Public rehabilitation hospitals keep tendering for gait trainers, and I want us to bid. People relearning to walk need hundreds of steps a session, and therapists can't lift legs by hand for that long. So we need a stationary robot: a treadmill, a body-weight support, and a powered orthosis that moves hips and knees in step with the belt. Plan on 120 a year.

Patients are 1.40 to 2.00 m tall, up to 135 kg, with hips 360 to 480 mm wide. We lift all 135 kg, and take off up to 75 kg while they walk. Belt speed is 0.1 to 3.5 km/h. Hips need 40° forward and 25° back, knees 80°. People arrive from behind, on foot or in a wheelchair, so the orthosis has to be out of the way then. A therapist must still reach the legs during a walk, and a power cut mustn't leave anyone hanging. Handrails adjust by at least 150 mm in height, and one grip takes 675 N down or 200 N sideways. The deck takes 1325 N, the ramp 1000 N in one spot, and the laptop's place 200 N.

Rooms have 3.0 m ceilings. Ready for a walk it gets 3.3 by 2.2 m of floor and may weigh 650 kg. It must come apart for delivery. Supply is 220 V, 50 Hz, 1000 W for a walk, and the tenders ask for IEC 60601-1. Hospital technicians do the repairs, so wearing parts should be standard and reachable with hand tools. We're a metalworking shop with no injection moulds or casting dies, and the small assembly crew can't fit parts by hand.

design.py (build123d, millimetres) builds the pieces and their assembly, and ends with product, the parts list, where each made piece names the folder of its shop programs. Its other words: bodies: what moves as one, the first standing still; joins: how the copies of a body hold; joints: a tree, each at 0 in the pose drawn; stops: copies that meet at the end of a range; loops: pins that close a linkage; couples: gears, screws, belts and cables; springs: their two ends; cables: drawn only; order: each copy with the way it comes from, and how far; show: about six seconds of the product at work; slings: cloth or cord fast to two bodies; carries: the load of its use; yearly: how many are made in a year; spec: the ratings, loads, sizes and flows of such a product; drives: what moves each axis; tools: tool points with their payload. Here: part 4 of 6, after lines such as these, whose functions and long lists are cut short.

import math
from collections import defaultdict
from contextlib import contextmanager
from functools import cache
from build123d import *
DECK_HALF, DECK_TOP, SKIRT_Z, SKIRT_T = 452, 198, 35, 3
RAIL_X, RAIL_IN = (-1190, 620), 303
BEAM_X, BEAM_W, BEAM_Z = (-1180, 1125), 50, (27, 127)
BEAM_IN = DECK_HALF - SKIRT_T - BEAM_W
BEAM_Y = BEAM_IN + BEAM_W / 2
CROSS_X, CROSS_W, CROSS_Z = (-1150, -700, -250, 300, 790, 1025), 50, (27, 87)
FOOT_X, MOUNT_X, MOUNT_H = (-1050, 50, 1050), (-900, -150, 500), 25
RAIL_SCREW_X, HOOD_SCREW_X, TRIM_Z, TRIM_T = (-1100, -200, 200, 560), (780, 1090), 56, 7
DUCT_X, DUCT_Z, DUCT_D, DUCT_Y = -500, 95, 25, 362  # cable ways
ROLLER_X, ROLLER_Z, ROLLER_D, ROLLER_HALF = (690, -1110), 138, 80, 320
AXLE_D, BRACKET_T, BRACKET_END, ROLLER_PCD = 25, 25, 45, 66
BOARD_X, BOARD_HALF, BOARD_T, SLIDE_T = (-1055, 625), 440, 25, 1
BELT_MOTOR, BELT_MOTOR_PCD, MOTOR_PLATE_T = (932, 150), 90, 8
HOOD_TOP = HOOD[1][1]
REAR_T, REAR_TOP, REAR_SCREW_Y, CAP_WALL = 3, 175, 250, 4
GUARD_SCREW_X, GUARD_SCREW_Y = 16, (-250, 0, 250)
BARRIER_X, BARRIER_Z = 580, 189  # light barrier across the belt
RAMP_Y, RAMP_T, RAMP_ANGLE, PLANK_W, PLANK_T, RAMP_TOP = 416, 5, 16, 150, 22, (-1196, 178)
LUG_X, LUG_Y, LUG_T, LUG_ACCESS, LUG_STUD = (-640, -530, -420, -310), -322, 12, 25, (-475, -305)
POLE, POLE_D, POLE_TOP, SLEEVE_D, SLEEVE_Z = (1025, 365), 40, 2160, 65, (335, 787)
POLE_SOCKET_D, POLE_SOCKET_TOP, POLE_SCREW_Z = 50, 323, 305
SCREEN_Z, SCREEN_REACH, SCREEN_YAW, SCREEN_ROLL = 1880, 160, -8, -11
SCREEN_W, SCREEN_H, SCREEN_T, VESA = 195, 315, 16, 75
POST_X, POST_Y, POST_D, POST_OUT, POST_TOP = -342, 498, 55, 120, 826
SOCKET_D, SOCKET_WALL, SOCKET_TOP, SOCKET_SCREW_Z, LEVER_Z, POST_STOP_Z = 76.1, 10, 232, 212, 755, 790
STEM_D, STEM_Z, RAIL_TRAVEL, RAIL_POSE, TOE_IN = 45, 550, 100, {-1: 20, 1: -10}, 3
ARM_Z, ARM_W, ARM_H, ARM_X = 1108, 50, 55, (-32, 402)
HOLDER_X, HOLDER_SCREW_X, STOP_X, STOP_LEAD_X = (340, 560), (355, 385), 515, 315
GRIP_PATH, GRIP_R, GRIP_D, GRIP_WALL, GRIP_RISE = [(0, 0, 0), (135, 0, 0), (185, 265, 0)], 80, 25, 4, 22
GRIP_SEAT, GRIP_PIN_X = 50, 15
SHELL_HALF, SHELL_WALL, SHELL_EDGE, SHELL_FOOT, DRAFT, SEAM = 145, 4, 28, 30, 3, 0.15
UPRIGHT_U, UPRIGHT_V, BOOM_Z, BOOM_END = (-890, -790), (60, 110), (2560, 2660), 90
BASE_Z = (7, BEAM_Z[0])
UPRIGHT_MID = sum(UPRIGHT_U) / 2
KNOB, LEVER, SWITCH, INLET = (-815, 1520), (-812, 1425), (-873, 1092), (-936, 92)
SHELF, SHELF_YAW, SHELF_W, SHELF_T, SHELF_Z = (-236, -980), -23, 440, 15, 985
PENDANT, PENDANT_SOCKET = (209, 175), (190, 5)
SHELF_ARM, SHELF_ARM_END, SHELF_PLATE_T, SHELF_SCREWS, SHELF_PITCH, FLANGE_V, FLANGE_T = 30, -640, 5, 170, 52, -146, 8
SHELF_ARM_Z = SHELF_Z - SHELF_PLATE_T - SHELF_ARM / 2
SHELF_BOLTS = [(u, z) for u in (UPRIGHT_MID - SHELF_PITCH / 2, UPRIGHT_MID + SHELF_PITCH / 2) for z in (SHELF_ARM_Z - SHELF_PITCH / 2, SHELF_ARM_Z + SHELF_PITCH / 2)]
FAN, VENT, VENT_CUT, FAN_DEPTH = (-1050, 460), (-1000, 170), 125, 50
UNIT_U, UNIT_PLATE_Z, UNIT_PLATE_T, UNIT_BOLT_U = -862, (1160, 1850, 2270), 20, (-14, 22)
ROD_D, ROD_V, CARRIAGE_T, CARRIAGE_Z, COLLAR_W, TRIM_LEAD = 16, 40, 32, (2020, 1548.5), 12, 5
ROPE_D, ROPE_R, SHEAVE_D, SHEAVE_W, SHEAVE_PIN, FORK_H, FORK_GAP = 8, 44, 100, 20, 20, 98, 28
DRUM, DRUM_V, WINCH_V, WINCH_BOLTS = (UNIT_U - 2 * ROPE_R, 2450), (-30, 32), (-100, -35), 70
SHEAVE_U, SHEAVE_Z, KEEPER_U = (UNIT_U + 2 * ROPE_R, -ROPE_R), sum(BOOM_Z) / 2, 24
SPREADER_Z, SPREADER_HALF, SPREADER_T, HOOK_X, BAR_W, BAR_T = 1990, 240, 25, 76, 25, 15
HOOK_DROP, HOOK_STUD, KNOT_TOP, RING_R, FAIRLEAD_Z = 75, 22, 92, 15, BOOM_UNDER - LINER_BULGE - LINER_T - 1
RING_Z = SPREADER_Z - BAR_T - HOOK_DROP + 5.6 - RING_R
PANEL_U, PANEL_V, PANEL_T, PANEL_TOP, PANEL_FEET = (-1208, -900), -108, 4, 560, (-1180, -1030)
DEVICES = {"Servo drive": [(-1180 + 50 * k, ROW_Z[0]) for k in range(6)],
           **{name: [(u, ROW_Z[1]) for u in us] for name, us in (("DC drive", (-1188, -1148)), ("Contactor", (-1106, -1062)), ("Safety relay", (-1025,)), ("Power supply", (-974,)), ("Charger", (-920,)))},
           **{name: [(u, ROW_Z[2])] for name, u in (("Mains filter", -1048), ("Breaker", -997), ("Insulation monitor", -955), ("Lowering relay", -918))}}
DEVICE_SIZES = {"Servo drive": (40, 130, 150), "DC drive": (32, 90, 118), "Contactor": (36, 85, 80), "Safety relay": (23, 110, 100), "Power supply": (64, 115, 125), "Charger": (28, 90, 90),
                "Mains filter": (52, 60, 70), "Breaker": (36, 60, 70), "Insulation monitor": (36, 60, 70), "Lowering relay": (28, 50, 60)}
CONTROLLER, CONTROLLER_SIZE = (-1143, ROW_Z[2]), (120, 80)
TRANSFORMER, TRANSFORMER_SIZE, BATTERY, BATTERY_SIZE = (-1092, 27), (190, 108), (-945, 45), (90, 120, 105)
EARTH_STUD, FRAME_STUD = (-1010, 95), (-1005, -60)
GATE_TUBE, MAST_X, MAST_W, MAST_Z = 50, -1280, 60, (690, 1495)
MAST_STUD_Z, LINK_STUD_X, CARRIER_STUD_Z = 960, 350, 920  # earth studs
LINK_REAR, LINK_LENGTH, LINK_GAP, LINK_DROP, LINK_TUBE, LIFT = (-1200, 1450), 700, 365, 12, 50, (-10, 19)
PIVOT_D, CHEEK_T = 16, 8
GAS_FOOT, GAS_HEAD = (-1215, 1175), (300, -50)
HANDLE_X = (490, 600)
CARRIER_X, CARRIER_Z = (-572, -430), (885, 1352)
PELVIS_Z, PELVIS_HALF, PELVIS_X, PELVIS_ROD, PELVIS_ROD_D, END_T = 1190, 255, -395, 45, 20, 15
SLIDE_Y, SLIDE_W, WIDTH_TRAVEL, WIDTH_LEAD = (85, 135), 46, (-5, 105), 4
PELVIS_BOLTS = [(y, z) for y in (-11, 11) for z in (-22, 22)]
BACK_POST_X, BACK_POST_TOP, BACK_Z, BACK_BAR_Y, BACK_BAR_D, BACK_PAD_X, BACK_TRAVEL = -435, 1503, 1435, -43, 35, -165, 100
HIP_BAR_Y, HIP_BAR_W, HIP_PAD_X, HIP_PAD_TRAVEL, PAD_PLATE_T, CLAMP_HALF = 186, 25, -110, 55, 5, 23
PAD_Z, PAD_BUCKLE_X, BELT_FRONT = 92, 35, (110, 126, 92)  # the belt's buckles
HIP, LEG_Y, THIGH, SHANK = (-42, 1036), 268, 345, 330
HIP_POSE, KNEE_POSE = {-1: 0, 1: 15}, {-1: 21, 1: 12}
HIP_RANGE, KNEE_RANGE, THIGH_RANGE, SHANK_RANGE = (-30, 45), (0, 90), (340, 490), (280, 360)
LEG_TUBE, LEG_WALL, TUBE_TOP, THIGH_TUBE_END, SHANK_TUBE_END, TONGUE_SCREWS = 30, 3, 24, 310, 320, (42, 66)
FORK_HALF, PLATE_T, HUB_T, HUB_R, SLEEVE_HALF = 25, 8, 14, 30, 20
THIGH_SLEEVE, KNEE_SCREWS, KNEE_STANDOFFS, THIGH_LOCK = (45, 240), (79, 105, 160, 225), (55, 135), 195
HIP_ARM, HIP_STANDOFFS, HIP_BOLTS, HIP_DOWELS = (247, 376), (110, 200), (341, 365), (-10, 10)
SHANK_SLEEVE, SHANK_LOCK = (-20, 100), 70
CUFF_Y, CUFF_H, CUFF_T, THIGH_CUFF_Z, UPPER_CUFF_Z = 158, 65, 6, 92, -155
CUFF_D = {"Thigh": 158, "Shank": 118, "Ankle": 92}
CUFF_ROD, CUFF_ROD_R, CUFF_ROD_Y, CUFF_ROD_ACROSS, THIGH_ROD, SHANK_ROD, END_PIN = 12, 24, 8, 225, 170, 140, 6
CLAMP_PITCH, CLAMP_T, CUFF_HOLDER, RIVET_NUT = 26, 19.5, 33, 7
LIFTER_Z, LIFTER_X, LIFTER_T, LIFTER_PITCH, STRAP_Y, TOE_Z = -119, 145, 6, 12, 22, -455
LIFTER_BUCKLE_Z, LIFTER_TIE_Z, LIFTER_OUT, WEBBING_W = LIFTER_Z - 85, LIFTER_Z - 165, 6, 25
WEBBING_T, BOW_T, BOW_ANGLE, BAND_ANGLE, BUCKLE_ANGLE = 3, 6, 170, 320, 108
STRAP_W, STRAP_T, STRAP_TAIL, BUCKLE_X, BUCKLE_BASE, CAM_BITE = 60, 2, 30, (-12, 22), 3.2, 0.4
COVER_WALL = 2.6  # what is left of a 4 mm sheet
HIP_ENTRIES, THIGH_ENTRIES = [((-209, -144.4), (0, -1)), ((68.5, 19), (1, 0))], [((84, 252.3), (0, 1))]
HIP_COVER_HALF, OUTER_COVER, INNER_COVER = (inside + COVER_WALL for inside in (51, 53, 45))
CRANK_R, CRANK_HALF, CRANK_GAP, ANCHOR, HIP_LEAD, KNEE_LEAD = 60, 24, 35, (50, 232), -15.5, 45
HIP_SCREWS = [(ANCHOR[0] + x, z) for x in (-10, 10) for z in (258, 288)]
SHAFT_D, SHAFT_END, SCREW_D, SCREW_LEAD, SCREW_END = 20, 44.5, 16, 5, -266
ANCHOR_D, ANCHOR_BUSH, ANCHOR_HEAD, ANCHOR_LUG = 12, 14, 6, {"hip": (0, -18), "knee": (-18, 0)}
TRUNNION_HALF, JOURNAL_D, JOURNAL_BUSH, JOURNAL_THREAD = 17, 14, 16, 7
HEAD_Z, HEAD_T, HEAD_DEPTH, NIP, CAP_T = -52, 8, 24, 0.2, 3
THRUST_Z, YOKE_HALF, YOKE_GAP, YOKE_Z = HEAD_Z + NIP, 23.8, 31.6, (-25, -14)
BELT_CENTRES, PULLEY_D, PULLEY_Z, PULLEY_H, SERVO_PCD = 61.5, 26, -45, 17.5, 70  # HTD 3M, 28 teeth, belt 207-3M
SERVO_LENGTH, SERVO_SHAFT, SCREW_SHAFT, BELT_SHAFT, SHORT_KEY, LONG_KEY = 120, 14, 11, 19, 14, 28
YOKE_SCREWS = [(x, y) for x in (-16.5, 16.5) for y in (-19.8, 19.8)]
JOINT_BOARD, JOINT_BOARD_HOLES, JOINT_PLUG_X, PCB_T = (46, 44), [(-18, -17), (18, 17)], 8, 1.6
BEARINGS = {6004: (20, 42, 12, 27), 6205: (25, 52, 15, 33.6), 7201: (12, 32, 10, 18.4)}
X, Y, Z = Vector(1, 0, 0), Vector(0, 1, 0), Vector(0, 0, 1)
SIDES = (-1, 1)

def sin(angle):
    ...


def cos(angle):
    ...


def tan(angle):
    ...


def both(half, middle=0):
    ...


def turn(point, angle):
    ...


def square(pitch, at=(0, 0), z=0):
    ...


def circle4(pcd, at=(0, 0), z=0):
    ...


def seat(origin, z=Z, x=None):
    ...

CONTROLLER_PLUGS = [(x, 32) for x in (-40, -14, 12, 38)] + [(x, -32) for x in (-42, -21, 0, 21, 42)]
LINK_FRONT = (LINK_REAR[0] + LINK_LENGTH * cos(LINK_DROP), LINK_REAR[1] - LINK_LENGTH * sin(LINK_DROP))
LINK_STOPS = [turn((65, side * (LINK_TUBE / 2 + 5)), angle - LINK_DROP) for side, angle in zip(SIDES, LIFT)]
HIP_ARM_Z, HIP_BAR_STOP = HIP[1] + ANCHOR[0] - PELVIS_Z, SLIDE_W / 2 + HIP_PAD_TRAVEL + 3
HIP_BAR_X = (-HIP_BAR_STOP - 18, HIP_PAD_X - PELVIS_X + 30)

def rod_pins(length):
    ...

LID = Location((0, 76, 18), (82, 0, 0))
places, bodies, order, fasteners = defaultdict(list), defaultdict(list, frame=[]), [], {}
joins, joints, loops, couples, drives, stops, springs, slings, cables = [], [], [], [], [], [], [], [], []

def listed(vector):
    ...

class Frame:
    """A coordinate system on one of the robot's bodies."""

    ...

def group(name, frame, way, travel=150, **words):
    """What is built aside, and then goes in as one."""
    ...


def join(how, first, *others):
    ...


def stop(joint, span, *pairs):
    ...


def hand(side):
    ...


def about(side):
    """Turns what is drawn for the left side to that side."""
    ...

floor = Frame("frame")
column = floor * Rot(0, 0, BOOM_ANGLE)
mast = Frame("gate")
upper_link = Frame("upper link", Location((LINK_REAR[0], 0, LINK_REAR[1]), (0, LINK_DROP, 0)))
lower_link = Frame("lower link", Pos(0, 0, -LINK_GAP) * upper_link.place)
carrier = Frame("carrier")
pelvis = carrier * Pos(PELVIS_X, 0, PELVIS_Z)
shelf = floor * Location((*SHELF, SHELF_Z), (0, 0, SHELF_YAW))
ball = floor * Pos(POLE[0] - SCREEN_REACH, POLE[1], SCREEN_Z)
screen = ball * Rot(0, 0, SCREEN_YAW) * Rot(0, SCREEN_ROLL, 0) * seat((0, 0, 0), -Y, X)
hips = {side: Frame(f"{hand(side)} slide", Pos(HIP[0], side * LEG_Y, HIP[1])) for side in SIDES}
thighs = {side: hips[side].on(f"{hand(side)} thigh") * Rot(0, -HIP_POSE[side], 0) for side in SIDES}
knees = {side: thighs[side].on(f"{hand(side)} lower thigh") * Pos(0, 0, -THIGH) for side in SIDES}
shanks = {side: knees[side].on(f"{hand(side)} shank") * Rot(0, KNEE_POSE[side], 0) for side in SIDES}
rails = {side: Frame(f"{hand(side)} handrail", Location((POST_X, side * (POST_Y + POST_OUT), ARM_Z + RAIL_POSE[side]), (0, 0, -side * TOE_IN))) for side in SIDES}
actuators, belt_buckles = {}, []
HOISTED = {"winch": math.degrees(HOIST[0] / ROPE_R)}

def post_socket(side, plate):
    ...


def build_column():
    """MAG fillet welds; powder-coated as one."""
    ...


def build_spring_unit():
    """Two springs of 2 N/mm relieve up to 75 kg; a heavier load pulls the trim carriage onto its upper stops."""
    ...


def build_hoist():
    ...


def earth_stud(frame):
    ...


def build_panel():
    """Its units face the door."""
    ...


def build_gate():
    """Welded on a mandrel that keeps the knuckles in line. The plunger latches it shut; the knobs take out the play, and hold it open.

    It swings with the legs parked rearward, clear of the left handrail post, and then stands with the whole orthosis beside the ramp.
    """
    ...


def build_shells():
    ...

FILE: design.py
def build_treadmill():
    rear = [(RAIL_X[0], y, sum(CROSS_Z) / 2) for y in both(REAR_SCREW_Y)]
    with group("base frame", floor, Y, 400):
        beams = floor.put("Base beam", *[Pos(0, y, BEAM_Z[0]) for y in both(BEAM_Y)])
        for cross in (crosses := floor.put("Cross tube", *[Pos(x, 0, CROSS_Z[0]) for x in CROSS_X])):
            join("weld", cross, *beams)
        join("weld", beams[0], floor.put("Foot lug", Pos(0, LUG_Y, BEAM_Z[0])))
        for side, beam in zip(SIDES, beams):
            ends = [Location((x, side * (BEAM_IN - BRACKET_T / 2), ROLLER_Z), (0, 0, angle)) for x, angle in zip(ROLLER_X, (180, 0))]
            join("weld", beam, *floor.put("Axle bracket", *ends))
        join("weld", floor.put("Motor plate", seat((BELT_MOTOR[0], MOTOR_PLATE_T - ROLLER_HALF, BELT_MOTOR[1]), -Y, X)), *crosses[4:])
        join("weld", socket := floor.put("Pole socket", Pos(*POLE, CROSS_Z[1])), crosses[5])
        join("weld", plate := floor.put("Post plate", Pos(POST_X, POST_Y, 0), way=-Z), beams[1])
        post_socket(1, plate)
        join("press", socket, floor.put("Grommet", seat((POLE[0] - POLE_D / 2 - 0.5, POLE[1], CROSS_Z[1] + 70), -X), way=-X, travel=10))
        join("weld", floor.put("Motor pan", Pos(0, 0, CROSS_Z[0]), way=-Z), *crosses[3:])
        join("weld", crosses[0], *floor.put("Rear boss", *[seat(p, X) for p in rear], way=-X))
        for y, beam in zip(both(BEAM_Y), beams):
            join("weld", beam, *floor.put("Boss M8", *[seat((x, y, BEAM_Z[1]), -Z) for x in MOUNT_X]))
            join("weld", beam, *floor.put("Boss M12", *[Pos(x, y, BEAM_Z[0]) for x in FOOT_X], way=-Z))
        for side, beam in zip(SIDES, beams):
            for x in (POST_X, DUCT_X)[:1 + (side < 0)]:
                join("press", beam, floor.put("Duct sleeve", seat((x, side * BEAM_IN, DUCT_Z), Y * -side), way=Y * -side))
        for x, cross in list(zip(CROSS_X, crosses))[2:5]:
            join("press", cross, *floor.put("Duct sleeve", *[seat((x + CROSS_W / 2, y, sum(CROSS_Z) / 2), X) for y in both(DUCT_Y)], way=X))
        floor.put("Foot nut", *[Pos(x, y, BEAM_Z[0] - 6) for x in FOOT_X for y in both(BEAM_Y)], way=-Z, travel=10)
        floor.put("Levelling foot", *[Pos(x, y, 0) for x in FOOT_X for y in both(BEAM_Y)], way=-Z, travel=50)
        earth_stud(floor * Pos(*LUG_STUD, BEAM_Z[0] + LUG_T))
    tubes = []
    for name, x, out in zip(("front roller", "rear roller"), ROLLER_X, (X, -X)):
        axle = floor * Pos(x, 0, ROLLER_Z)
        roller, end = axle.on(name), lambda side, y: seat((0, side * y, 0), Y * side, X)
        with group(name, floor, out, path=[listed(out * -90), listed(Z * 150)]):
            tubes.append(roller.put("Roller tube", end(1, 20 - ROLLER_HALF)))
            hubs = [roller.put("Roller hub", end(side, ROLLER_HALF), way=Y * side) for side in SIDES]
            join("weld", tubes[-1], *hubs)
            for side, hub in zip(SIDES, hubs):
                roller.bearing(6205, end(side, ROLLER_HALF - BEARINGS[6205][2]), "frame", Y * side, hub)
            if out is X:
                big = roller.put("Roller pulley", end(-1, ROLLER_HALF), way=-Y)
                roller.screws("Cap", 5, 20, [(px, -ROLLER_HALF - 10, pz) for px, pz, _ in circle4(ROLLER_PCD)], -Y)
            axle.put("Roller axle", end(1, 0), way=Y, travel=750)
            for side in SIDES:
                axle.put("Axle spacer", end(side, ROLLER_HALF), way=Y * side, travel=90)
        axle.screws("Cap", 8, 60, [out * BRACKET_END + Y * y for y in both(BEAM_IN - BRACKET_T / 2)], out)
        axle.joint("belt" if out is X else name, "hinge", name, Y)
    motor = floor * seat((BELT_MOTOR[0], MOTOR_PLATE_T - ROLLER_HALF, BELT_MOTOR[1]), -Y, X)
    case, shaft = motor.step([motor.copy("Belt motor"), motor.on("belt motor").copy("Belt motor shaft")], -Z)
    motor.screws("Cap", 6, 20, circle4(BELT_MOTOR_PCD, z=MOTOR_PLATE_T))
    motor.on("belt motor").key(shaft, BELT_SHAFT, LONG_KEY, 45 - LONG_KEY / 2)
    small = motor.on("belt motor").put("Motor pulley", Pos(0, 0, MOTOR_PLATE_T + 7), path=[motor.way(Z * 33), motor.way(Y * 100)])
    motor.on("belt motor").screws("Set", 6, 10, [(0, BELT_SHAFT / 2, MOTOR_PLATE_T + 13)], Y)
    motor.joint("belt motor", "hinge", "belt motor", -Z)
    drive_belt = floor.put("Drive belt", seat((0, -ROLLER_HALF - 31, 0), -Y, X), in_place="threaded")
    mounts = [(x, y) for x in MOUNT_X for y in both(BEAM_Y)]
    floor.put("Deck mount", *[Pos(x, y, BEAM_Z[1]) for x, y in mounts])
    with group("deck", floor, Z, 80):
        join("glue", floor.put("Deck", Pos(0, 0, BEAM_Z[1] + MOUNT_H)), floor.put("Slide sheet", Pos(0, 0, BEAM_Z[1] + MOUNT_H + BOARD_T)))
    floor.screws("Sunk", 8, 35, [(x, y, BEAM_Z[1] + MOUNT_H + BOARD_T) for x, y in mounts])
    running = floor.put("Running belt", seat((0, 0, ROLLER_Z), -Y, X), in_place="threaded")
    couples.append({"follows": "rear roller", "drive": "belt", "between": tubes[::-1], "belt": running})
    couples.append({"follows": "belt motor", "drive": "belt", "between": [small, big], "belt": drive_belt})
    drives.append({"joint": "belt", "by": [case, shaft], "rated": 22, "peak": 60, "speed": 1400})
    for side in SIDES:
        with group(f"{hand(side)} rail", floor, Z, 250):
            rail = floor.put(f"{hand(side).capitalize()} rail", Pos(0, side * DECK_HALF, 0))
            floor.put("Light barrier", seat((BARRIER_X, side * RAIL_IN, BARRIER_Z), Y * side), way=Y * side, travel=10)
            for x in (POST_X, DUCT_X)[:1 + (side < 0)]:
                join("press", rail, floor.put("Rail grommet", seat((x, side * DECK_HALF, DUCT_Z), Y * -side), way=Y * side, travel=10))
        join("glue", floor.put("Rear cap", Pos(RAIL_X[0], side * (DECK_HALF + RAIL_IN) / 2, DECK_TOP + 0.1)), rail)
    # Column and treadmill travel apart. On site the feet are set level, these bolts go in through rail and deck, and the treadmill's leads are plugged into the panel.
    floor.screws("Cap", 16, 30, [(x, LUG_Y, BEAM_Z[0] + LUG_T) for x in LUG_X], reach=200)
    join("press", "Right rail-1", *floor.put("Hole plug", *[Pos(x, LUG_Y, DECK_TOP) for x in LUG_X], travel=15))
    with group("hood", floor, Z, 300):
        top = floor.put("Hood top")
        join("weld", top, floor.put("Pulley guard", way=-Z))
        for side in SIDES:
            join("weld", top, floor.put(f"{hand(side).capitalize()} hood side", Pos(0, side * DECK_HALF, 0), way=Y * side))
    for side in SIDES:
        for name in ("Trim strip", "Hood trim"):
            floor.put(name, Location((0, side * DECK_HALF, TRIM_Z), (90 - 90 * side, 0, 0)), way=X, travel=2400)
        floor.screws("Sunk", 5, 20, [(x, side * (DECK_HALF + TRIM_T), TRIM_Z) for x in RAIL_SCREW_X + HOOD_SCREW_X], Y * side)
    ledge = floor * Pos(RAIL_X[0], 0, REAR_TOP)
    with group("rear plate", floor, -X):
        join("weld", plate := floor.put("Rear plate", Pos(RAIL_X[0], 0, 0)), ledge.put("Guard ledge", way=X))  # in stitches
    floor.screws("Button", 8, 16, [(x - REAR_T, y, z) for x, y, z in rear], -X)
    ledge.put("Roller guard")
    ledge.screws("Button", 5, 8, [(GUARD_SCREW_X, y, REAR_T) for y in GUARD_SCREW_Y])
    with group("ramp", floor, -X, path=[listed(Z * 12), listed(X * -150)]):
        cheeks = floor.put("Ramp cheek", *[Pos(0, y, 0) for y in both(RAMP_Y + RAMP_T / 2)])
        stringer = floor.put("Ramp stringer", way=-Z)
        for k in range(4):
            spot = Location((RAMP_TOP[0], 0, RAMP_TOP[1]), (0, -RAMP_ANGLE, 0)) * Pos(-(k + 1) * PLANK_W, 0, 0)
            join("weld", (floor * spot).put("Ramp plank"), *cheeks, stringer)
    join("rests", plate, *cheeks)


def build_screen():
    foot = floor * Pos(*POLE, 0)
    pole = foot.put("Pole", Pos(0, 0, CROSS_Z[1]), travel=260)
    for way in (X, Y):
        foot.screws("Set", 5, 5, [way * (POLE_D / 2) + Z * POLE_SCREW_Z], way, 30)
    foot.put("Pole foot", Pos(0, 0, HOOD_TOP), travel=1900)
    foot.put("Pole sleeve", Pos(0, 0, SLEEVE_Z[0]), travel=1850)
    foot.screws("Set", 8, 12, [(0, POLE_D / 2, SLEEVE_Z[0] + 400)], Y)
    with group("screen", floor, Z, 350):
        foot.put("Screen clamp", Pos(0, 0, SCREEN_Z))
        ball.step([ball.copy("Ball arm", seat((0, 0, 0), X, Z)), screen.copy("Ball plate")], -X)
        screen.step([screen.copy(name, Pos(0, 0, 43)) for name in ("Screen", "Screen glass")], Z)
        screen.screws("Button", 4, 8, square(VESA, z=40), -Z)
    join("press", pole, foot.put("Grommet", seat((-POLE_D / 2 - 2, 0, SCREEN_Z - 70), X), way=-X, travel=10))
    foot.put("Short knob", seat((POLE_D / 2, 0, SCREEN_Z), X, Z), way=X)
    join("press", foot.put("Pole plug", Pos(0, 0, POLE_TOP - 3)), pole)


def build_shelf():
    arm = column * Pos(UPRIGHT_MID, 0, SHELF_ARM_Z)
    with group("shelf arm", column, -Y):
        face = seat((0, FLANGE_V, 0), -Y, X)
        flange = arm.put("Shelf flange", face)
        join("weld", arm.put("Shelf arm", way=-Y), flange, shelf.put("Shelf plate"))
        join("press", flange, arm.put("Grommet", face, way=Y))
    column.screws("Cap", 8, 25, [(u, FLANGE_V - FLANGE_T, z) for u, z in SHELF_BOLTS], -Y)
    board = shelf.put("Shelf")
    shelf.screws("Sunk", 5, 20, square(SHELF_SCREWS, z=SHELF_T))
    join("glue", board, mat := shelf.put("Shelf mat", Pos(0, 0, SHELF_T)))
    top = shelf * Pos(0, 0, SHELF_T + 4)
    laptop, _ = top.step([top.copy("Laptop", Pos(-22, 0, 0)), top.copy("Laptop display", Pos(-22, 0, 0) * LID)], Z)
    join("rests", mat, laptop, top.put("Mouse", Pos(182, -105, 0)))
    join("glue", board, shelf.put("Pendant socket", Pos(*PENDANT_SOCKET, 0), way=-Z))
    join("rests", board, shelf.put("Pendant", Location((*PENDANT, 0), (0, 0, 55)), way=X))


def build_handrail(side):
    name, rail, foot = f"{hand(side)} handrail", rails[side], floor * Pos(POST_X, side * POST_Y, 0) * about(side)
    top = foot * Pos(0, POST_OUT, 0)
    on_bore = lambda way, z: seat(way * (STEM_D / 2 + 0.5) + Z * z, way, Z)
    foot.put("Post foot", Pos(0, 0, DECK_TOP))
    with group(f"{hand(side)} post", floor, Z, 230):
        post = foot.put("Rail post")
        join("press", post, foot.put("Grommet", seat((0, 1.2 - POST_D / 2, DUCT_Z), Y), way=-Y, travel=12))
        join("weld", post, top.put("Boss M10", on_bore(Y, LEVER_Z), way=Y), key_boss := top.put("Key boss", on_bore(-Y, POST_STOP_Z), way=-Y))
    foot.screws("Set", 8, 20, [(POST_D / 2 - 5, 0, SOCKET_SCREW_Z)], X, 70)  # enters the post, and keeps it from turning
    foot.screws("Set", 8, 16, [(0, POST_D / 2, SOCKET_SCREW_Z)], Y, 70)
    with group(name, floor, Z, 320):
        arm = rail.put("Rail arm")
        join("weld", arm, stem := top.on(name).put("Rail stem", Pos(0, 0, STEM_Z + RAIL_POSE[side]), way=-Z))
        join("press", arm, rail.put("Grommet", Pos(0, 0, -ARM_H / 2), travel=12))
        join("press", arm, rail.put("Arm plug", seat((ARM_X[0], 0, 0), -X, Y), way=-X))
        join("press", arm, rail.put("Grommet", seat((STOP_LEAD_X, 0, ARM_H / 2), -Z)))
        holder = rail.put("Grip holder", way=X)
        rail.screws("Button", 8, 16, [(x, 0, -ARM_H / 2) for x in HOLDER_SCREW_X], -Z)
        grip = rail * Pos(HOLDER_X[1] - GRIP_SEAT, 0, 0) * Rot(90 + side * (90 - GRIP_RISE), 0, 0)
        tube = grip.put(f"{hand(side).capitalize()} grip tube", way=X)
        rail.dowels(10, 40, [(HOLDER_X[1] - GRIP_SEAT + GRIP_PIN_X, -20, 0)], Y, [holder])
        rail.screws("Set", 8, 10, [(HOLDER_X[1] - 22, 0, -GRIP_D / 2)], -Z)
        join("glue", tube, foam := grip.put("Foam grip", along=tube))
        run = (Vector(GRIP_PATH[2]) - Vector(GRIP_PATH[1])).normalized()
        if side > 0:
            join("clamp", foam, grip.put("Hand control", seat(Vector(GRIP_PATH[2]) - run * 15, run, run.cross(Z)), way=run))
        join("press", tube, grip.put("Grip plug", seat(GRIP_PATH[2], run), way=run))
        box = rail * Pos(STOP_X, 0, 49 - ARM_H / 2)
        box.put("Stop base")
        box.screws("Cap", 4, 10, [(x, 0, 4) for x in both(20)])
        box.step([box.copy("Stop lid"), box.copy("Stop button")], Z)
    join("press", key_boss, key := top.put("Stem key", on_bore(-Y, POST_STOP_Z), way=-Y, travel=25))
    lever = top.put("Clamp lever", seat((0, STEM_D / 2, LEVER_Z), Y, -Z), way=Y)
    travel = both(RAIL_TRAVEL, -RAIL_POSE[side])
    top.joint(name, "slide", name, Z, travel, (0, 0, LEVER_Z), holds_by=[lever, stem])
    stop(name, travel, (stem, key), (stem, key))


def pivot(frame, x, z, cheeks):
    """The cheeks are reamed in line after welding; the pin is tight in them, and turns only in the link's bushes."""
    outside = MAST_W / 2 + CHEEK_T
    join("press", pin := frame.put("Pivot pin", seat((x, -outside, z), -Y), way=-Y, travel=90), *cheeks)
    join("snap", pin, frame.put("E clip", seat((x, outside + 0.32, z), Y, X), way=Z, travel=25))


def build_parallelogram():
    tubes = []
    for frame, dz, lugs in ((lower_link, LINK_GAP, ["Mast lug-2", "Mast lug-4"]), (upper_link, 0, ["Mast lug-1", "Mast lug-3"])):
        with group(frame.body, frame, X):
            tubes.append(frame.put(frame.body.capitalize()))
            if frame is upper_link:
                join("weld", tubes[-1], frame.put("Spring lug", Pos(GAS_HEAD[0], 6, GAS_HEAD[1]) * Rot(0, 90, 0), way=-Z))
                frame.put("Link handle", Pos(sum(HANDLE_X) / 2, 0, LINK_TUBE / 2))
                frame.screws("Cap", 5, 12, [(x, 0, LINK_TUBE / 2 - 4) for x in HANDLE_X], -Z)
            else:
                earth_stud(frame * seat((LINK_STUD_X, 0, -LINK_TUBE / 2), -Z, -Y))
            for side in SIDES:
                join("press", tubes[-1], *frame.put("Link bush", *[seat((x, side * LINK_TUBE / 2, 0), Y * side) for x in (0, LINK_LENGTH)], way=Y * side, travel=20))
        pivot(mast, LINK_REAR[0], LINK_REAR[1] - dz, lugs)
    pins = mast.dowels(10, 75, [(LINK_REAR[0] + x, -37.5, LINK_REAR[1] + z) for x, z in LINK_STOPS], Y, lugs)
    with group("carrier", floor, X):
        web = carrier.put("Carrier web", Pos(CARRIER_X[1], 0, 0))
        for side in SIDES:
            join("weld", web, carrier.put("Carrier cheek", Pos(0, side * (MAST_W + CHEEK_T) / 2, 0), way=Y * side))
        join("weld", web, cap := carrier.put("Carrier cap", Pos(BACK_POST_X, 0, CARRIER_Z[1])))
        join("weld", cap, carrier.put("Back post", Pos(BACK_POST_X, 0, 0)))
        join("weld", web, *carrier.put("Boss M8", *[seat((CARRIER_X[1], y, PELVIS_Z + z), -X) for y, z in PELVIS_BOLTS], way=X))
        earth_stud(carrier * seat((CARRIER_X[1], 0, CARRIER_STUD_Z), X, Y))
        carrier.put("Junction box", seat((CARRIER_X[1], 0, 1000), X, Y), way=X)
        carrier.screws("Cap", 4, 8, [(CARRIER_X[1] + 2, 0, z) for z in both(46, 1000)], X)
    for dz in (0, LINK_GAP):
        pivot(carrier, LINK_FRONT[0], LINK_FRONT[1] - dz, ["Carrier cheek-1", "Carrier cheek-2"])
    foot, head = Vector(GAS_FOOT[0], 0, GAS_FOOT[1]), Vector(upper_link.point(GAS_HEAD[0], 0, GAS_HEAD[1]))
    gas, length = Frame("gas tube", seat(head, foot - head, Y.cross(foot - head))), (head - foot).length  # rod downward
    tube, rod = gas.step([gas.copy("Gas tube"), gas.on("gas rod").copy("Gas rod", Pos(0, 0, length))], -Y)
    mast.put("Shoulder screw", seat(foot + Y * 6, -Y), way=-Y, travel=30)
    upper_link.put("Shoulder screw", seat((GAS_HEAD[0], 6, GAS_HEAD[1]), -Y), way=-Y, travel=150)
    bent_knees = {f"{hand(side)} knee": 80 - KNEE_POSE[side] for side in SIDES}
    upper_link.on("gate").joint("lift", "hinge", "upper link", -Y, LIFT, holds_by=[tube, rod], after={**bent_knees, **HOISTED})
    lower_link.on("gate").joint("lower link", "hinge", "lower link", -Y)
    upper_link.joint("carrier", "hinge", "carrier", Y, at=(LINK_LENGTH, 0, 0))
    gas.on("upper link").joint("gas tube", "hinge", "gas tube", Y)
    gas.joint("gas rod", "slide", "gas rod", Z, (-45, 75), (0, 0, 200))
    loops.append({"between": ["carrier", "lower link"], "at": lower_link.point(LINK_LENGTH, 0, 0), "axis": listed(Y)})
    loops.append({"between": ["gas rod", "gate"], "at": listed(foot), "axis": listed(Y)})
    stop("lift", LIFT, *[(tubes[1], pin) for pin in pins])


def build_back_pad():
    clamp = Frame("back clamp", Pos(BACK_POST_X, 0, BACK_Z))
    bar, reach = clamp.on("back pad") * Pos(0, BACK_BAR_Y, 0), BACK_PAD_X - BACK_POST_X
    block_copy = clamp.put("Cross clamp", travel=120)
    join("press", plug := carrier.put("Post plug", Pos(BACK_POST_X, 0, BACK_POST_TOP)), "Back post-1")
    with group("back pad", floor, X, 120):
        join("weld", tube := bar.put("Back bar"), plate := bar.put("Back plate", seat((reach, -BACK_BAR_Y, -4), X, Y), way=X))
        join("press", tube, bar.put("Bar plug", seat((-45, 0, 0), -X), way=-X))
        join("glue", plate, bar.put("Back pad", seat((reach + 3, -BACK_BAR_Y, -4), X, Y), way=X))
    pins = bar.dowels(6, 45, [(x, 0, -22.5) for x in (33 + BACK_TRAVEL, -33)], Z, [tube])
    knobs = clamp.put("Short knob", seat((-20, 0, 0), -X, Z), way=-X), clamp.put("Short knob", Pos(0, BACK_BAR_Y, BACK_BAR_D / 2))
    height = (CARRIER_Z[1] + 6 + CLAMP_HALF - BACK_Z, BACK_POST_TOP - CLAMP_HALF - BACK_Z)
    clamp.on("carrier").joint("back height", "slide", "back clamp", Z, height, holds_by=[knobs[0], "Back post-1"])
    clamp.joint("back depth", "slide", "back pad", X, (-BACK_TRAVEL, 0), (0, BACK_BAR_Y, 0), holds_by=[knobs[1], tube])
    stop("back height", height, (block_copy, "Carrier cap-1"), (block_copy, plug))
    stop("back depth", (-BACK_TRAVEL, 0), *[(pin, block_copy) for pin in pins])


def build_pelvis():
    inner, spindle, nuts, slides, ends = PELVIS_HALF - END_T, pelvis.on("width screw"), {}, {}, {}
    with group("pelvis", floor, X):
        screw = spindle.copy("Width screw", seat((0, 0, 0), -Y, X))
        for side in SIDES:
            nuts[side] = pelvis.on(hips[side].body).copy("Width nut", seat((0, side * SLIDE_Y[0], 0), Y * side))
        pelvis.step([screw, *nuts.values()], Z)
        for side in SIDES:
            slide = pelvis.on(hips[side].body) * about(side)
            with group(f"{hand(side)} slide", slide, Y, 220):
                slides[side] = slide.put("Pelvis slide")
                join("press", slides[side], *slide.put("Slide bush", *[seat((0, SLIDE_Y[0], z), Y) for z in both(PELVIS_ROD)], way=-Y))
            join("press", slides[side], nuts[side])
        spots = {side: seat((0, side * (SLIDE_Y[0] + WIDTH_TRAVEL[0]), PELVIS_ROD), Y * -side, Z * -side) for side in SIDES}
        collars = dict(zip(SIDES, pelvis.put("Rod collar", *spots.values())))
        pelvis.put("Pelvis rod", *[seat((0, -inner - 10, z), Y) for z in both(PELVIS_ROD)], way=Y, travel=420)
        for spot in spots.values():
            (pelvis * spot).screws("Set", 6, 8, [(0, PELVIS_ROD_D / 2, 7)], Y, 30)
        for side in SIDES:
            face = seat((0, side * inner, 0), Y * side, X * -side)
            with group(f"{hand(side)} pelvis end", floor, Y * side):
                join("press", end := pelvis.put("Pelvis end", face), pelvis.put("Screw bush", seat((0, side * inner, 0), Y * -side), way=Y * -side))
            ends[side] = end
        pelvis.put("Pelvis plate", Pos(CARRIER_X[1] - PELVIS_X, 0, 0), way=-X)
        pelvis.screws("Cap", 6, 20, [(CARRIER_X[1] - PELVIS_X, y, z) for y in both(PELVIS_HALF - END_T / 2) for z in both(23)], -X)
        wheel = spindle * seat((0, -PELVIS_HALF - 13, 0), -Y, X)
        wheel.put("Handwheel")
        wheel.screws("Set", 5, 8, [(0, 5.5, 10)], Y)
    pelvis.screws("Cap", 8, 25, [(CARRIER_X[1] + 10 - PELVIS_X, y, z) for y, z in PELVIS_BOLTS], X)
    pelvis.put("Pelvis cover", way=X)
    pelvis.screws("Button", 4, 8, [(x, y, 66.5) for x in both(16) for y in both(PELVIS_HALF - END_T / 2)])
    turns = [360 * mm / WIDTH_LEAD for mm in WIDTH_TRAVEL]
    pelvis.joint("handwheel", "hinge", "width screw", Y, turns, after={**{f"{hand(side)} hip": -HIP_POSE[side] for side in SIDES}, **HOISTED})
    for side in SIDES:
        name = f"{hand(side)} width"
        pelvis.joint(name, "slide", hips[side].body, Y * side, WIDTH_TRAVEL, (0, side * SLIDE_Y[0], PELVIS_ROD))
        couples.append({"follows": name, "drive": "handwheel", "ratio": WIDTH_LEAD / 360, "between": [nuts[side], screw], "unit": True})
        stop(name, WIDTH_TRAVEL, (slides[side], collars[side]), (slides[side], ends[side]))
        pelvis.on(hips[side].body).dowels(8, 20, [(0, side * (LEG_Y - FORK_HALF - 12), HIP_ARM_Z + z) for z in HIP_DOWELS], Y * side, [slides[side]])
        slide = pelvis.on(hips[side].body) * Pos(0, side * HIP_BAR_Y, HIP_ARM_Z)
        bar, reach = slide.on(f"{hand(side)} hip pad"), HIP_PAD_X - PELVIS_X
        with group(bar.body, floor, X, 170):
            join("weld", rod := bar.put("Hip bar"), plate := bar.put("Pad plate", Pos(reach, side * (HIP_BAR_W + PAD_PLATE_T) / 2, 0), way=Y * side))
            for x, way in zip(HIP_BAR_X, (-X, X)):
                join("press", rod, bar.put("Hip bar plug", seat((x, 0, 0), way, Y), way=way))
            join("glue", plate, bar.put("Hip pad", seat((reach, side * HIP_BAR_W / 2, PAD_Z), Y * -side, X), way=Y * -side))
            belt_buckles.append(buckle(bar * seat((reach + PAD_BUCKLE_X, side * (HIP_BAR_W / 2 + PAD_PLATE_T), PAD_Z), Y * side, -X)))
        pins = bar.dowels(6, 36, [(x, 0, 18) for x in both(HIP_BAR_STOP)[::-1]], -Z, [rod], 250)
        lock = slide.put("Short knob", seat((0, 0, -HIP_BAR_W / 2), -Z, X), way=-Z)
        slide.joint(bar.body, "slide", bar.body, X, both(HIP_PAD_TRAVEL), holds_by=[lock, rod], after=HOISTED)
        stop(bar.body, both(HIP_PAD_TRAVEL), *[(pin, slides[side]) for pin in pins])


def build_actuator(name, head, reach):
    """Motor, belt and ball screw, hanging from their yoke; the nut's pins lie reach below the anchor."""
    screw, rotor, nut = head.on(f"{name} screw"), head.on(f"{name} rotor") * Pos(BELT_CENTRES, 0, 0), head.on(f"{name} nut") * Pos(0, 0, -reach)
    housing = head.put("Drive head", Pos(0, 0, HEAD_Z))
    for k in (2, 1):
        head.bearing(7201, Pos(0, 0, THRUST_Z - k * BEARINGS[7201][2]), screw.body, Z, housing)
    join("press", housing, head.put("Nut stop", seat((0, 0, HEAD_Z - HEAD_DEPTH), -Z), way=-Z, travel=10))
    spindle, ball_nut = head.step([screw.copy("Ball screw"), nut.copy("Ball nut", Pos(0, 0, 22))], -Z, 120)
    nut.put("Trunnion", way=-Z, travel=120)
    screw.put("Lock nut", Pos(0, 0, THRUST_Z))
    head.put("Bearing cap", Pos(0, 0, THRUST_Z))
    flange = Pos(0, 0, HEAD_Z - HEAD_T)
    case, shaft = head.step([rotor.on(head.body).copy("Joint motor", flange), rotor.copy("Joint motor shaft", flange)], -Z)
    head.screws("Cap", 4, 16, circle4(SERVO_PCD, (BELT_CENTRES, 0), HEAD_Z - HEAD_T - 8), -Z)
    rotor.key(shaft, SERVO_SHAFT, SHORT_KEY, HEAD_Z - HEAD_T + 29 - SHORT_KEY / 2)
    screw.key(spindle, SCREW_SHAFT, SHORT_KEY, PULLEY_Z + PULLEY_H / 2)
    pulleys = []
    for frame, pulley, d in ((rotor, "Servo pulley", SERVO_SHAFT), (screw, "Screw pulley", SCREW_SHAFT)):
        pulleys.append(frame.put(pulley, Pos(0, 0, PULLEY_Z)))
        frame.screws("Set", 3, 5, [(0, d / 2, PULLEY_Z + 3)], Y)
    belt_copy = head.put("Joint belt", Pos(0, 0, PULLEY_Z + 11.75), in_place="threaded")
    yoke = head.put("Yoke")
    head.screws("Cap", 4, 45, [(x, y, YOKE_Z[1]) for x, y in YOKE_SCREWS])
    for side in SIDES:
        join("press", yoke, head.put("Screw bush", seat((0, side * YOKE_HALF, 0), Y * side), way=Y * side, travel=20))
    head.joint(f"{name} nut", "slide", nut.body, Z, both(90), (0, 0, 42 - reach))
    head.joint(f"{name} screw", "hinge", screw.body, Z, at=(0, 0, HEAD_Z - 10))
    head.joint(f"{name} rotor", "hinge", rotor.body, Z, at=(BELT_CENTRES, 0, HEAD_Z - 20))
    couples.append({"follows": f"{name} screw", "drive": f"{name} nut", "ratio": -360 / SCREW_LEAD, "between": [spindle, ball_nut], "unit": True})
    couples.append({"follows": f"{name} rotor", "drive": f"{name} screw", "between": pulleys, "belt": belt_copy})
    # The nut gives 1390 N and 416 mm/s on a lever of 41 to 60 mm; the controller limits the joint to 110 N m, which is 2700 N at most.
    drives.append({"joint": name, "by": [case, shaft], "rated": 55, "peak": 110, "speed": 390})

def build_joint(kind, side, fork, child, elevation, screws):
    """Fork plates, crank and drive of one hip or knee; the sleeve between the plates is there already."""
    name, out, title = f"{hand(side)} {kind}", Y * side, kind.capitalize()
    lever = fork.on(child) * Rot(0, -elevation, 0)
    anchor, pin = Vector(ANCHOR[0], 0, ANCHOR[1]), Vector(CRANK_R * cos(elevation), 0, CRANK_R * sin(elevation))
    up = anchor - pin
    head = actuators[name] = fork.on(f"{name} drive") * seat(anchor, up, Y.cross(up) * (1 if kind == "knee" else -1))
    rings, plates = [], []

    def fork_side(where):
        with group(f"{name} plate {where}", fork, Y * where):
            plates.append(fork.put(f"{title} plate {'a' if where < 0 else 'b'}", seat((0, where * FORK_HALF, 0), -Y, X)))
            rings.append(fork.bearing(6004, seat((0, where * FORK_HALF, 0), Y * where), child, Y * -where, plates[-1]))
        fork.screws("Cap", 5, 16, [(x, where * (FORK_HALF + PLATE_T), z) for x, z in screws[where == side]], Y * where)

    fork_side(-side)
    with group(f"{name} crank", fork, out):
        crank_copy = lever.put(f"{title} crank")
        for where in SIDES:
            join("press", crank_copy, lever.put("Crank bush", seat((CRANK_R, where * CRANK_HALF, 0), Y * -where), way=Y * where, travel=15))
        shaft = lever.put("Joint shaft", seat((0, 0, 0), out, Z), way=out)
        lever.dowels(6, 40, [(0, 0, -20)], Z, [shaft, crank_copy])
        join("glue", shaft, lever.put("Magnet", seat(out * (SHAFT_END - 3), out), way=out, travel=10))
        with group(f"{name} drive", fork, X, 100):
            build_actuator(name, head, up.length)
        for where in SIDES:
            lever.on(f"{name} nut").put("Trunnion pin", seat((CRANK_R, where * TRUNNION_HALF, 0), Y * where), way=Y * where, travel=20)
    fork_side(side)
    join("press", shaft, *rings)
    face, lug = anchor + out * (FORK_HALF + PLATE_T), Vector(ANCHOR_LUG[kind][0], 0, ANCHOR_LUG[kind][1])
    fork.put("Anchor pin", seat(face, out, lug), way=out)
    fork.screws("Button", 4, 8, [face + lug + out * 2], out)
    board = fork * seat(out * (FORK_HALF + HUB_T), out, X * side)
    board.standoffs(3, 6, [(x, y, 0) for x, y in JOINT_BOARD_HOLES])
    board.put("Joint board", Pos(0, 0, 6))
    board.screws("Button", 3, 6, [(x, y, 6 + PCB_T) for x, y in JOINT_BOARD_HOLES])
    fork.joint(f"{name} drive", "hinge", head.body, Y, at=anchor)
    loops.append({"between": [f"{name} nut", child], "at": fork.point(*pin), "axis": listed(Y)})


def buckle(frame):
    copy = frame.put("Cam buckle", travel=12)
    frame.screws("Sunk", 5, 8, [(0, 0, BUCKLE_BASE)])
    return copy


def build_cuff(name, frame, side, face, z, size):
    """A cuff on its rod; the clamp is there already. The cuff's push acts far off the clamp, and cocks the rod fast in it."""
    outside, (rod_name, length) = CUFF_D[size] / 2 + CUFF_T + BOW_T, ("Thigh rod", THIGH_ROD) if size == "Thigh" else ("Shank rod", SHANK_ROD)
    back, off_knee = outside + CUFF_HOLDER, Z if z > 0 else -Z
    bar, cuff = frame * seat((-back, side * (face + CUFF_ROD_Y), z), Z * -side, X), frame * Pos(0, -side * CUFF_Y, z)
    rod = bar.put(rod_name, way=-X, travel=length + 20)
    frame.screws("Set", 6, 6, [(0, side * (face + CUFF_ROD_Y + CUFF_ROD / 2), z)], Y * side)
    with group(name, frame, Y * -side, 70):
        join("weld", cuff.put("Cuff holder", seat((-back, 0, 0), off_knee, X)), bow := cuff.put(f"{size} bow", way=X))
        join("glue", bow, cuff.put(f"{size} band", way=Z))
        ways = {where: Vector(*turn((1, 0), where * BUCKLE_ANGLE)) for where in SIDES}
        buckles = [buckle(cuff * seat(way * outside, way, Z.cross(way) * where)) for where, way in ways.items()]
        join("clamp", cuff.put(f"{size} strap", in_place="threaded"), *buckles)
    cuff.put("Short knob", seat(off_knee * (CUFF_ROD / 2) - X * back, off_knee, Y), way=off_knee, travel=15)
    join("press", rod, *bar.put("Spring pin", *[Pos(*p, -CUFF_ROD / 2 - 3) for p in rod_pins(length)], travel=20))


def build_lifter(foot):
    """Two sprung straps from the lifter bar to a band round the forefoot."""
    straps, springs_x = both(STRAP_Y), LIFTER_OUT + WEBBING_T / 2
    hangers = foot.put("Lifter hanger", *[Pos(0, y, 0) for y in straps], way=X)
    foot.screws("Button", 4, 8, [(WEBBING_T, y, LIFTER_Z) for y in straps], X)
    webs = []
    for hanger, y in zip(hangers, straps):
        join("sew", hanger, cam := foot.put("Strap buckle", seat((WEBBING_T, y, LIFTER_BUCKLE_Z), X, Y), way=X))
        webs.append(foot.put("Lifter strap", Pos(LIFTER_OUT, y, 0), way=-Z, travel=100))
        join("clamp", webs[-1], cam)
        join("crimp", webs[-1], foot.put("Lifter spring", Pos(springs_x, y, TOE_Z + 25 + WEBBING_T), way=-Z))
    join("sew", foot.put("Lifter tie", Pos(LIFTER_OUT + WEBBING_T, 0, LIFTER_TIE_Z), way=X), *webs)
    lap = foot.put("Toe lap", Pos(springs_x, 0, TOE_Z + 25), way=-Z)
    join("sew", lap, toe := foot.put("Toe band", Pos(springs_x, 0, TOE_Z), way=-Z))
    foot.screws("Button", 4, 12, [(springs_x, y, TOE_Z + 25 - WEBBING_T) for y in straps], -Z, path=[foot.way(Z * -14), foot.way(X * 150)])
    join("sew", toe, foot.put("Heel band", Pos(springs_x - 12, 0, TOE_Z), way=-Z))


def cuff_clamp(frame, side, face, z, length):
    frame.put("Cuff clamp", seat((0, side * face, z), Y * side, X), way=Y * side)
    frame.screws("Cap", 5, length, [(0, side * (face + 13), dz) for dz in both(CLAMP_PITCH / 2, z)], Y * side)


def fit_cover(frame, name, where, depth, points, entries=()):
    outside = FORK_HALF + PLATE_T
    frame.standoffs(4, round(depth - COVER_WALL - outside), [(x, where * outside, z) for x, z in points], Y * where)
    frame.put(name, seat((0, 0, 0), -Y, X), way=Y * where)
    frame.screws("Button", 4, 10, [(x, where * (depth + 0.08), z) for x, z in points], Y * where)
    for (x, z), (dx, dz) in entries:
        frame.put("Cable entry", seat((x, 0, z), (dx, 0, dz), (dz, 0, -dx)), way=Y * -where, travel=20)


def telescope(name, upper, lower, side, tube, screw, lock_z, knob_name, length, span):
    lock = lower.put(knob_name, seat((0, side * LEG_TUBE / 2, lock_z), Y * side, Z), way=Y * side)
    travel = [end - length for end in span]
    lower.on(upper.body).joint(name, "slide", lower.body, -Z, travel, (0, 0, lock_z), holds_by=[lock, tube], after={"lift": LIFT[1], **HOISTED})
    stop(name, travel, (tube, screw), (tube, screw))


def build_leg(side):
    name, out = hand(side), Y * side
    hip, thigh, knee, shank = hips[side], thighs[side], knees[side], shanks[side]
    module, ankle, half = hip * Rot(0, -90, 0), shank.on(f"{name} lower shank") * Pos(0, 0, -SHANK), LEG_TUBE / 2
    with group(f"{name} leg", floor, out, 100):
        module.put("Hip arm", Pos(ANCHOR[0], 0, 0))
        build_joint("hip", side, module, thigh.body, HIP_POSE[side] + HIP_LEAD, (HIP_SCREWS, HIP_SCREWS))
        thigh_tube = thigh.put("Thigh tube", way=-Z)
        thigh.screws("Button", 5, 25, [(0, side * half, -r) for r in TONGUE_SCREWS], out)
        for where in SIDES:
            fit_cover(hip, f"Hip cover {'a' if where < 0 else 'b'}", where, HIP_COVER_HALF, [(-z, ANCHOR[0]) for z in HIP_STANDOFFS], HIP_ENTRIES * (where < 0))
        with group(f"{name} knee", knee, -Z, 220):
            knee.put("Thigh sleeve")
            build_joint("knee", side, knee, shank.body, KNEE_LEAD - KNEE_POSE[side], [[(0, z) for z in zs] for zs in (KNEE_SCREWS, KNEE_SCREWS[2:])])
            cuff_clamp(knee, side, FORK_HALF + PLATE_T, THIGH_CUFF_Z, 30)
        thigh_stop = knee.screws("Cap", 5, 8, [(-SLEEVE_HALF, 0, THIGH_LOCK)], -X)
        shank_tube = shank.put("Shank tube", way=-Z)
        shank.screws("Button", 5, 25, [(0, side * half, -r) for r in TONGUE_SCREWS], out)
        fit_cover(knee, f"{name.capitalize()} inner cover", -side, INNER_COVER, [(0, z) for z in KNEE_STANDOFFS], THIGH_ENTRIES)
        build_cuff(f"{name} thigh cuff", knee, side, FORK_HALF + PLATE_T, THIGH_CUFF_Z, "Thigh")
        fit_cover(knee, f"{name.capitalize()} outer cover", side, OUTER_COVER, [(0, z) for z in KNEE_STANDOFFS])
        telescope(f"{name} thigh length", thigh, knee, side, thigh_tube, thigh_stop, THIGH_LOCK, "Long knob", THIGH, THIGH_RANGE)
        for way, spots in ((out, [(0, z) for z in both(CLAMP_PITCH / 2, UPPER_CUFF_Z)]), (-out, [(x, LIFTER_Z) for x in both(LIFTER_PITCH / 2)])):
            join("crimp", shank_tube, *shank.put("Rivet nut", *[seat(Vector(x, 0, z) + way * half, way) for x, z in spots], way=way, travel=15))
        shank.put("Lifter bar", seat((0, -side * half, LIFTER_Z), Z * -side, X), way=-out)
        shank.screws("Button", 5, 16, [(x, -side * (half + LIFTER_T), LIFTER_Z) for x in both(LIFTER_PITCH / 2)], -out)
        ankle.put("Shank sleeve", way=-Z, travel=100)
        shank_stop = ankle.screws("Cap", 5, 8, [(-SLEEVE_HALF, 0, SHANK_LOCK)], -X)
        telescope(f"{name} shank length", shank, ankle, side, shank_tube, shank_stop, SHANK_LOCK, "Short knob", SHANK, SHANK_RANGE)
        for size, frame, face, z, length in (("Shank", shank, half, UPPER_CUFF_Z, 25), ("Ankle", ankle, FORK_HALF, 0, 20)):
            cuff_clamp(frame, side, face, z, length)
            build_cuff(f"{name} {size.lower()} cuff", frame, side, face, z, size)
        build_lifter(shank * Pos(LIFTER_X, -side * CUFF_Y, 0))
    module.screws("Cap", 8, 70, [(ANCHOR[0], side * FORK_HALF, z) for z in HIP_BOLTS], out)
    hip.joint(f"{name} hip", "hinge", thigh.body, -Y, [end - HIP_POSE[side] for end in HIP_RANGE])
    knee.joint(f"{name} knee", "hinge", shank.body, Y, [end - KNEE_POSE[side] for end in KNEE_RANGE])


def build_harness():
    hanger = Frame("harness", Pos(0, 0, SPREADER_Z))
    with group("spreader", floor, X, 400):
        bar = hanger.put("Spreader bar")
        join("weld", bar, *hanger.put("Spreader end", *[Pos(0, y, 0) for y in both(SPREADER_HALF)], way=-Z))
        hanger.put("Rope swivel", Pos(0, 0, SPREADER_T))
    hanger.put("Rope knot", Pos(0, 0, SPREADER_T), in_place="tied")
    sling, corners = Frame("harness"), [(x, y) for x in both(HOOK_X) for y in both(SPREADER_HALF)]
    hooks = [hanger.copy("Snap hook", seat((x, y, -BAR_T), -Z, X)) for x, y in corners]
    rings = [sling.copy("Harness ring", Pos(x, y, RING_Z)) for x, y in corners]
    sling.step([sling.copy("Harness"), *hooks, *rings], -Z, path=[listed(Z * -(HOOK_STUD + 2)), listed(X * 900)])
    hanger.put("Hook nut", *[Pos(x, y, 0) for x, y in corners], travel=15)
    for hook, ring in zip(hooks, rings):
        join("linked", hook, ring)
    belt_copy = Frame("right hip pad").put("Pelvis belt", Pos(0, 0, PELVIS_Z + HIP_ARM_Z + PAD_Z), in_place="threaded")
    join("clamp", belt_copy, *belt_buckles)
    slings.append([belt_copy, "right hip pad", "left hip pad"])


build_column()
build_spring_unit()
build_hoist()
build_panel()
build_gate()
build_treadmill()
build_shells()
build_screen()
build_parallelogram()
build_back_pad()
build_pelvis()
for leg_side in SIDES:
    build_leg(leg_side)
    build_handrail(leg_side)
build_shelf()
build_harness()
order[0] = {"put": order[0]["put"]}


# ---------------------------------------------------------------- rope and cables

def cable(d, finish, *runs, radius=None):
    """Runs are (frame, corner, corner, ...); the corners are rounded, to four diameters if no radius is given."""
    corners = [(run[0].body, Vector(run[0].point(*p))) for run in runs for p in run[1:]]
    legs = [b - a for (_, a), (_, b) in zip(corners, corners[1:])]
    through = [[corners[0][0], listed(corners[0][1]), listed(legs[0].normalized())]]
    for k, (body, here) in enumerate(corners[1:-1]):
        before, after = legs[k:k + 2]
        room = min(before.length / (1 if k == 0 else 2), after.length / (1 if k == len(legs) - 2 else 2))
        back = min((radius or 4 * d) * tan(before.get_angle(after) / 2), room)
        for leg, sign in ((before, -1), (after, 1)):
            point = here + leg.normalized() * (sign * back)
            if (point - Vector(*through[-1][1])).length > 1 and (point - corners[-1][1]).length > 1:
                through.append([body, listed(point), listed(leg.normalized())])
    cables.append({"d": d, "finish": finish, "through": through + [[corners[-1][0], listed(corners[-1][1]), listed(legs[-1].normalized())]]})


ROPE, POWER, SIGNAL, EARTH = "#c9c2b8 plastic", "black rubber", "grey rubber", "#b9c43a rubber"
units = lambda *names: [(name, spot) for name in names for spot in DEVICES[name]]
*JOINT_DRIVES, TRIM_DRIVE, BELT_DRIVE = units("Servo drive")
PRELOAD_DRIVE, WINCH_DRIVE, *CONTACTORS = units("DC drive", "Contactor")
SAFETY, PSU, CHARGER, LINE_FILTER, BREAKER, MONITORING, LOWERING = units("Safety relay", "Power supply", "Charger", "Mains filter", "Breaker", "Insulation monitor", "Lowering relay")
LOOM_V, SHAFT_V, RISER_V = 66, (60, 48), (-116, -128)


def terminal(unit_on_panel, level, across=0, v=LOOM_V):
    """From the upper (1) or lower (-1) plug of a unit on the panel out to the loom."""
    name, (u, z) = unit_on_panel
    _, depth, height = DEVICE_SIZES[name]
    return [(u + across, y, z + level * height / 4) for y in (PANEL_V + depth + 10, v)]


def header(k, v=LOOM_V):
    """From one of the controller's plugs out to the loom."""
    x, y = CONTROLLER_PLUGS[k]
    return [(CONTROLLER[0] - x, out, CONTROLLER[1] + y) for out in (PANEL_V + 6 + PCB_T, v)]


def jumper(d, finish, start, end):
    cable(d, finish, (column, *start, *end[::-1]))


def up_the_column(start, lane, row, top):
    """Through the lower hinge bracket, and over to the front shell."""
    u, near, far = -902 - 11 * lane, SHAFT_V[row], RISER_V[row]
    return [*start[:-1], (start[-1][0], near, start[-1][2]), (u, near, 530), (u, near, 640), (u, far, 830), (u, far, top)]


def lay_rope():
    low = CARRIAGE_Z[0] + CARRIAGE_T + FORK_H - ROPE_R
    cable(ROPE_D, ROPE, (column, (DRUM[0], 0, DRUM[1] + ROPE_R), (DRUM[0] + ROPE_R, 0, DRUM[1] + ROPE_R)),
          (column.on("trim carriage"), *[(u, 0, low) for u in both(ROPE_R, UNIT_U)]),
          (column, (SHEAVE_U[0] - ROPE_R, 0, SHEAVE_Z + ROPE_R), (0, 0, SHEAVE_Z + ROPE_R), (0, 0, FAIRLEAD_Z)), radius=ROPE_R)
    cable(ROPE_D, ROPE, (floor, (0, 0, FAIRLEAD_Z)), (floor.on("harness"), (0, 0, SPREADER_Z + SPREADER_T + KNOT_TOP - 3 * ROPE_D)))


def wire_cabinet():
    (u, z), back, floor_z = INLET, 28 - SHELL_HALF, BASE_Z[1] + 2.9
    coil = lambda across: [(TRANSFORMER[0] + across, TRANSFORMER[1] + 50, BASE_Z[1] + TRANSFORMER_SIZE[1] + up) for up in (0, 58)]
    pole = lambda across: [(BATTERY[0] + across, BATTERY[1], BASE_Z[1] + BATTERY_SIZE[2])]
    switch = lambda out: [(SWITCH[0] + out * along, RISER_V[1], SWITCH[1]) for along in (8, 83)]
    cable(7, POWER, (column, (u, -SHELL_HALF - 48, z), (u - 5, -235, z), (u - 50, -290, 4), (u - 200, -330, 4)), radius=60)
    cable(7, POWER, (column, *up_the_column([(u, back, z), (u, -26, z), (u, -26, 232), (u, 0, 232)], 2, 1, SWITCH[1]), switch(-1)[0]))
    cable(7, POWER, (column, *up_the_column(terminal(LINE_FILTER, 1), 3, 1, 0)[:-2], (-935, RISER_V[1], 800), (switch(1)[1][0], RISER_V[1], 800), *switch(1)[::-1]))
    lug = [(FRAME_STUD[0] + du, FRAME_STUD[1], floor_z) for du in (15, 45)]
    stud = [(EARTH_STUD[0], PANEL_V + 2.9, EARTH_STUD[1] - dz) for dz in (15, 40)]
    cable(3, EARTH, (column, (u, back, z), (u, -70, z), (u, -50, 45), *lug[::-1]))
    jumper(3, EARTH, [*lug, (lug[1][0], -90, 50)], stud)
    jumper(3, EARTH, [*stud, (-985, -75, 55), (-985, -20, 100)], terminal(MONITORING, -1, -4, -20))
    jumper(7, POWER, terminal(LINE_FILTER, -1, v=20), [*coil(-25), (TRANSFORMER[0] - 25, 20, 215)])
    jumper(7, POWER, coil(25), terminal(BREAKER, 1, v=20))
    for fed in (CONTACTORS[0], PSU, CHARGER):
        jumper(6, POWER, terminal(BREAKER, -1), terminal(fed, -1))
    jumper(4, POWER, terminal(BREAKER, -1, -4, 0), terminal(MONITORING, 1, v=0))
    supplied = [CONTACTORS[1], *JOINT_DRIVES, TRIM_DRIVE, BELT_DRIVE]
    for a, b in zip(supplied, supplied[1:]):
        jumper(6, POWER, terminal(a, 1, 4), terminal(b, 1, -4))
    jumper(6, POWER, terminal(CONTACTORS[0], 1, -3), terminal(CONTACTORS[1], -1, 3))
    for a, b in ((PSU, CONTACTORS[0]), (CONTACTORS[0], CONTACTORS[1]), (CONTACTORS[1], WINCH_DRIVE), (WINCH_DRIVE, PRELOAD_DRIVE)):
        jumper(5, POWER, terminal(a, 1, -3, 40), terminal(b, 1, 3, 40))
    jumper(4, SIGNAL, terminal(PSU, 1, -5, 45), terminal(SAFETY, -1, v=45))
    jumper(4, SIGNAL, terminal(PSU, 1, 5, 75), header(0, 75))
    cable(3, SIGNAL, (column, *terminal(PSU, 1, 9, 55), (FAN[0] + 50, 55, FAN[1] - 52), (FAN[0] + 50, SHELL_HALF - FAN_DEPTH, FAN[1] - 52)))
    for contactor in CONTACTORS:
        jumper(4, SIGNAL, terminal(SAFETY, 1, v=35), terminal(contactor, -1, -4, 35))
    jumper(4, SIGNAL, terminal(SAFETY, 1, -3, 80), header(1, 80))
    jumper(3, SIGNAL, terminal(SAFETY, -1, 3, 25), terminal(MONITORING, -1, 4, 25))
    bus = [WINCH_DRIVE, PRELOAD_DRIVE, *JOINT_DRIVES, TRIM_DRIVE, BELT_DRIVE]
    for start, level, v in ((header(2, 48), -1, 48), (terminal(SAFETY, 1, 3, 54), 1, 54)):  # CAN, and safe torque off
        jumper(4, SIGNAL, start, terminal(bus[0], level, 6, v))
        for a, b in zip(bus, bus[1:]):
            jumper(4, SIGNAL, terminal(a, level, -6, v), terminal(b, level, 6, v))
    jumper(4, POWER, terminal(CHARGER, 1, v=BATTERY[1]), pole(25))
    jumper(5, POWER, terminal(LOWERING, 1, 3, BATTERY[1]), pole(10))
    jumper(7, POWER, terminal(WINCH_DRIVE, -1, v=75), terminal(LOWERING, 1, -2, 75))


def wire_column():
    cable(8, POWER, (column, *up_the_column(terminal(LOWERING, -1), 4, 0, 2110), (-975, -60, 2150), (DRUM[0] - 45, 67, 2150), (DRUM[0] - 45, 67, DRUM[1] - 235)))
    for drive, lane, z in ((TRIM_DRIVE, 1, UNIT_PLATE_Z[1] - 105), (PRELOAD_DRIVE, 2, UNIT_PLATE_Z[0] - 130)):
        cable(7, POWER, (column, *up_the_column(terminal(drive, -1), lane, 0, z - 90), (-904, -60, z), (UNIT_U - 22, -22, z)))
    for (u, z), lane, start in ((KNOB, 0, header(3)), (LEVER, 1, terminal(LOWERING, -1, 3))):
        cable(4, SIGNAL, (column, *up_the_column(start, lane, 1, z), (u - 8, RISER_V[1], z)))
    along_boom = [*up_the_column(header(4), 0, 0, 2600), (-860, -127, 2640)]
    cable(4, SIGNAL, (column, *along_boom, (SHEAVE_U[1] - 70, -130, 2640), (SHEAVE_U[1], -132, SHEAVE_Z), (SHEAVE_U[1], -UPRIGHT_V[1] - 5, SHEAVE_Z)))
    cable(4, SIGNAL, (column, *up_the_column(header(4), 3, 0, 2550), (-960, -60, 2590), (DRUM[0] - 45, 67, 2590), (DRUM[0] - 45, 67, DRUM[1] + 88)))
    x, y = PENDANT_SOCKET
    for start, finish, lane, dz in ((header(5), SIGNAL, 3, 2.1), (terminal(PSU, 1, 3), POWER, 4, -2.1)):
        z = SHELF_ARM_Z + dz
        cable(4, finish, (column, *up_the_column(start, lane, 1, z - 40), (-900, -122, z), (UPRIGHT_MID, -122, z), (UPRIGHT_MID, SHELF_ARM_END - 15, z - 2)),
              (shelf, (x - 10, y - 90, dz - 30), (x, y - 12, dz - 30)))
    cable(4, POWER, (shelf, (x + 12, y, -20), (245, y + 10, -20), (240, y + 30, 50), (185, y + 45, 30), (148, y + 45, 28)), radius=30)
    tip = shelf * Location((*PENDANT, 0), (0, 0, 55))
    cable(7, "white rubber", (shelf, (x, y, -55), (x, y + 10, -130), (x + 5, y + 85, -215)), (tip, (-38, 0, -200), (-28, 0, -148)), radius=70)
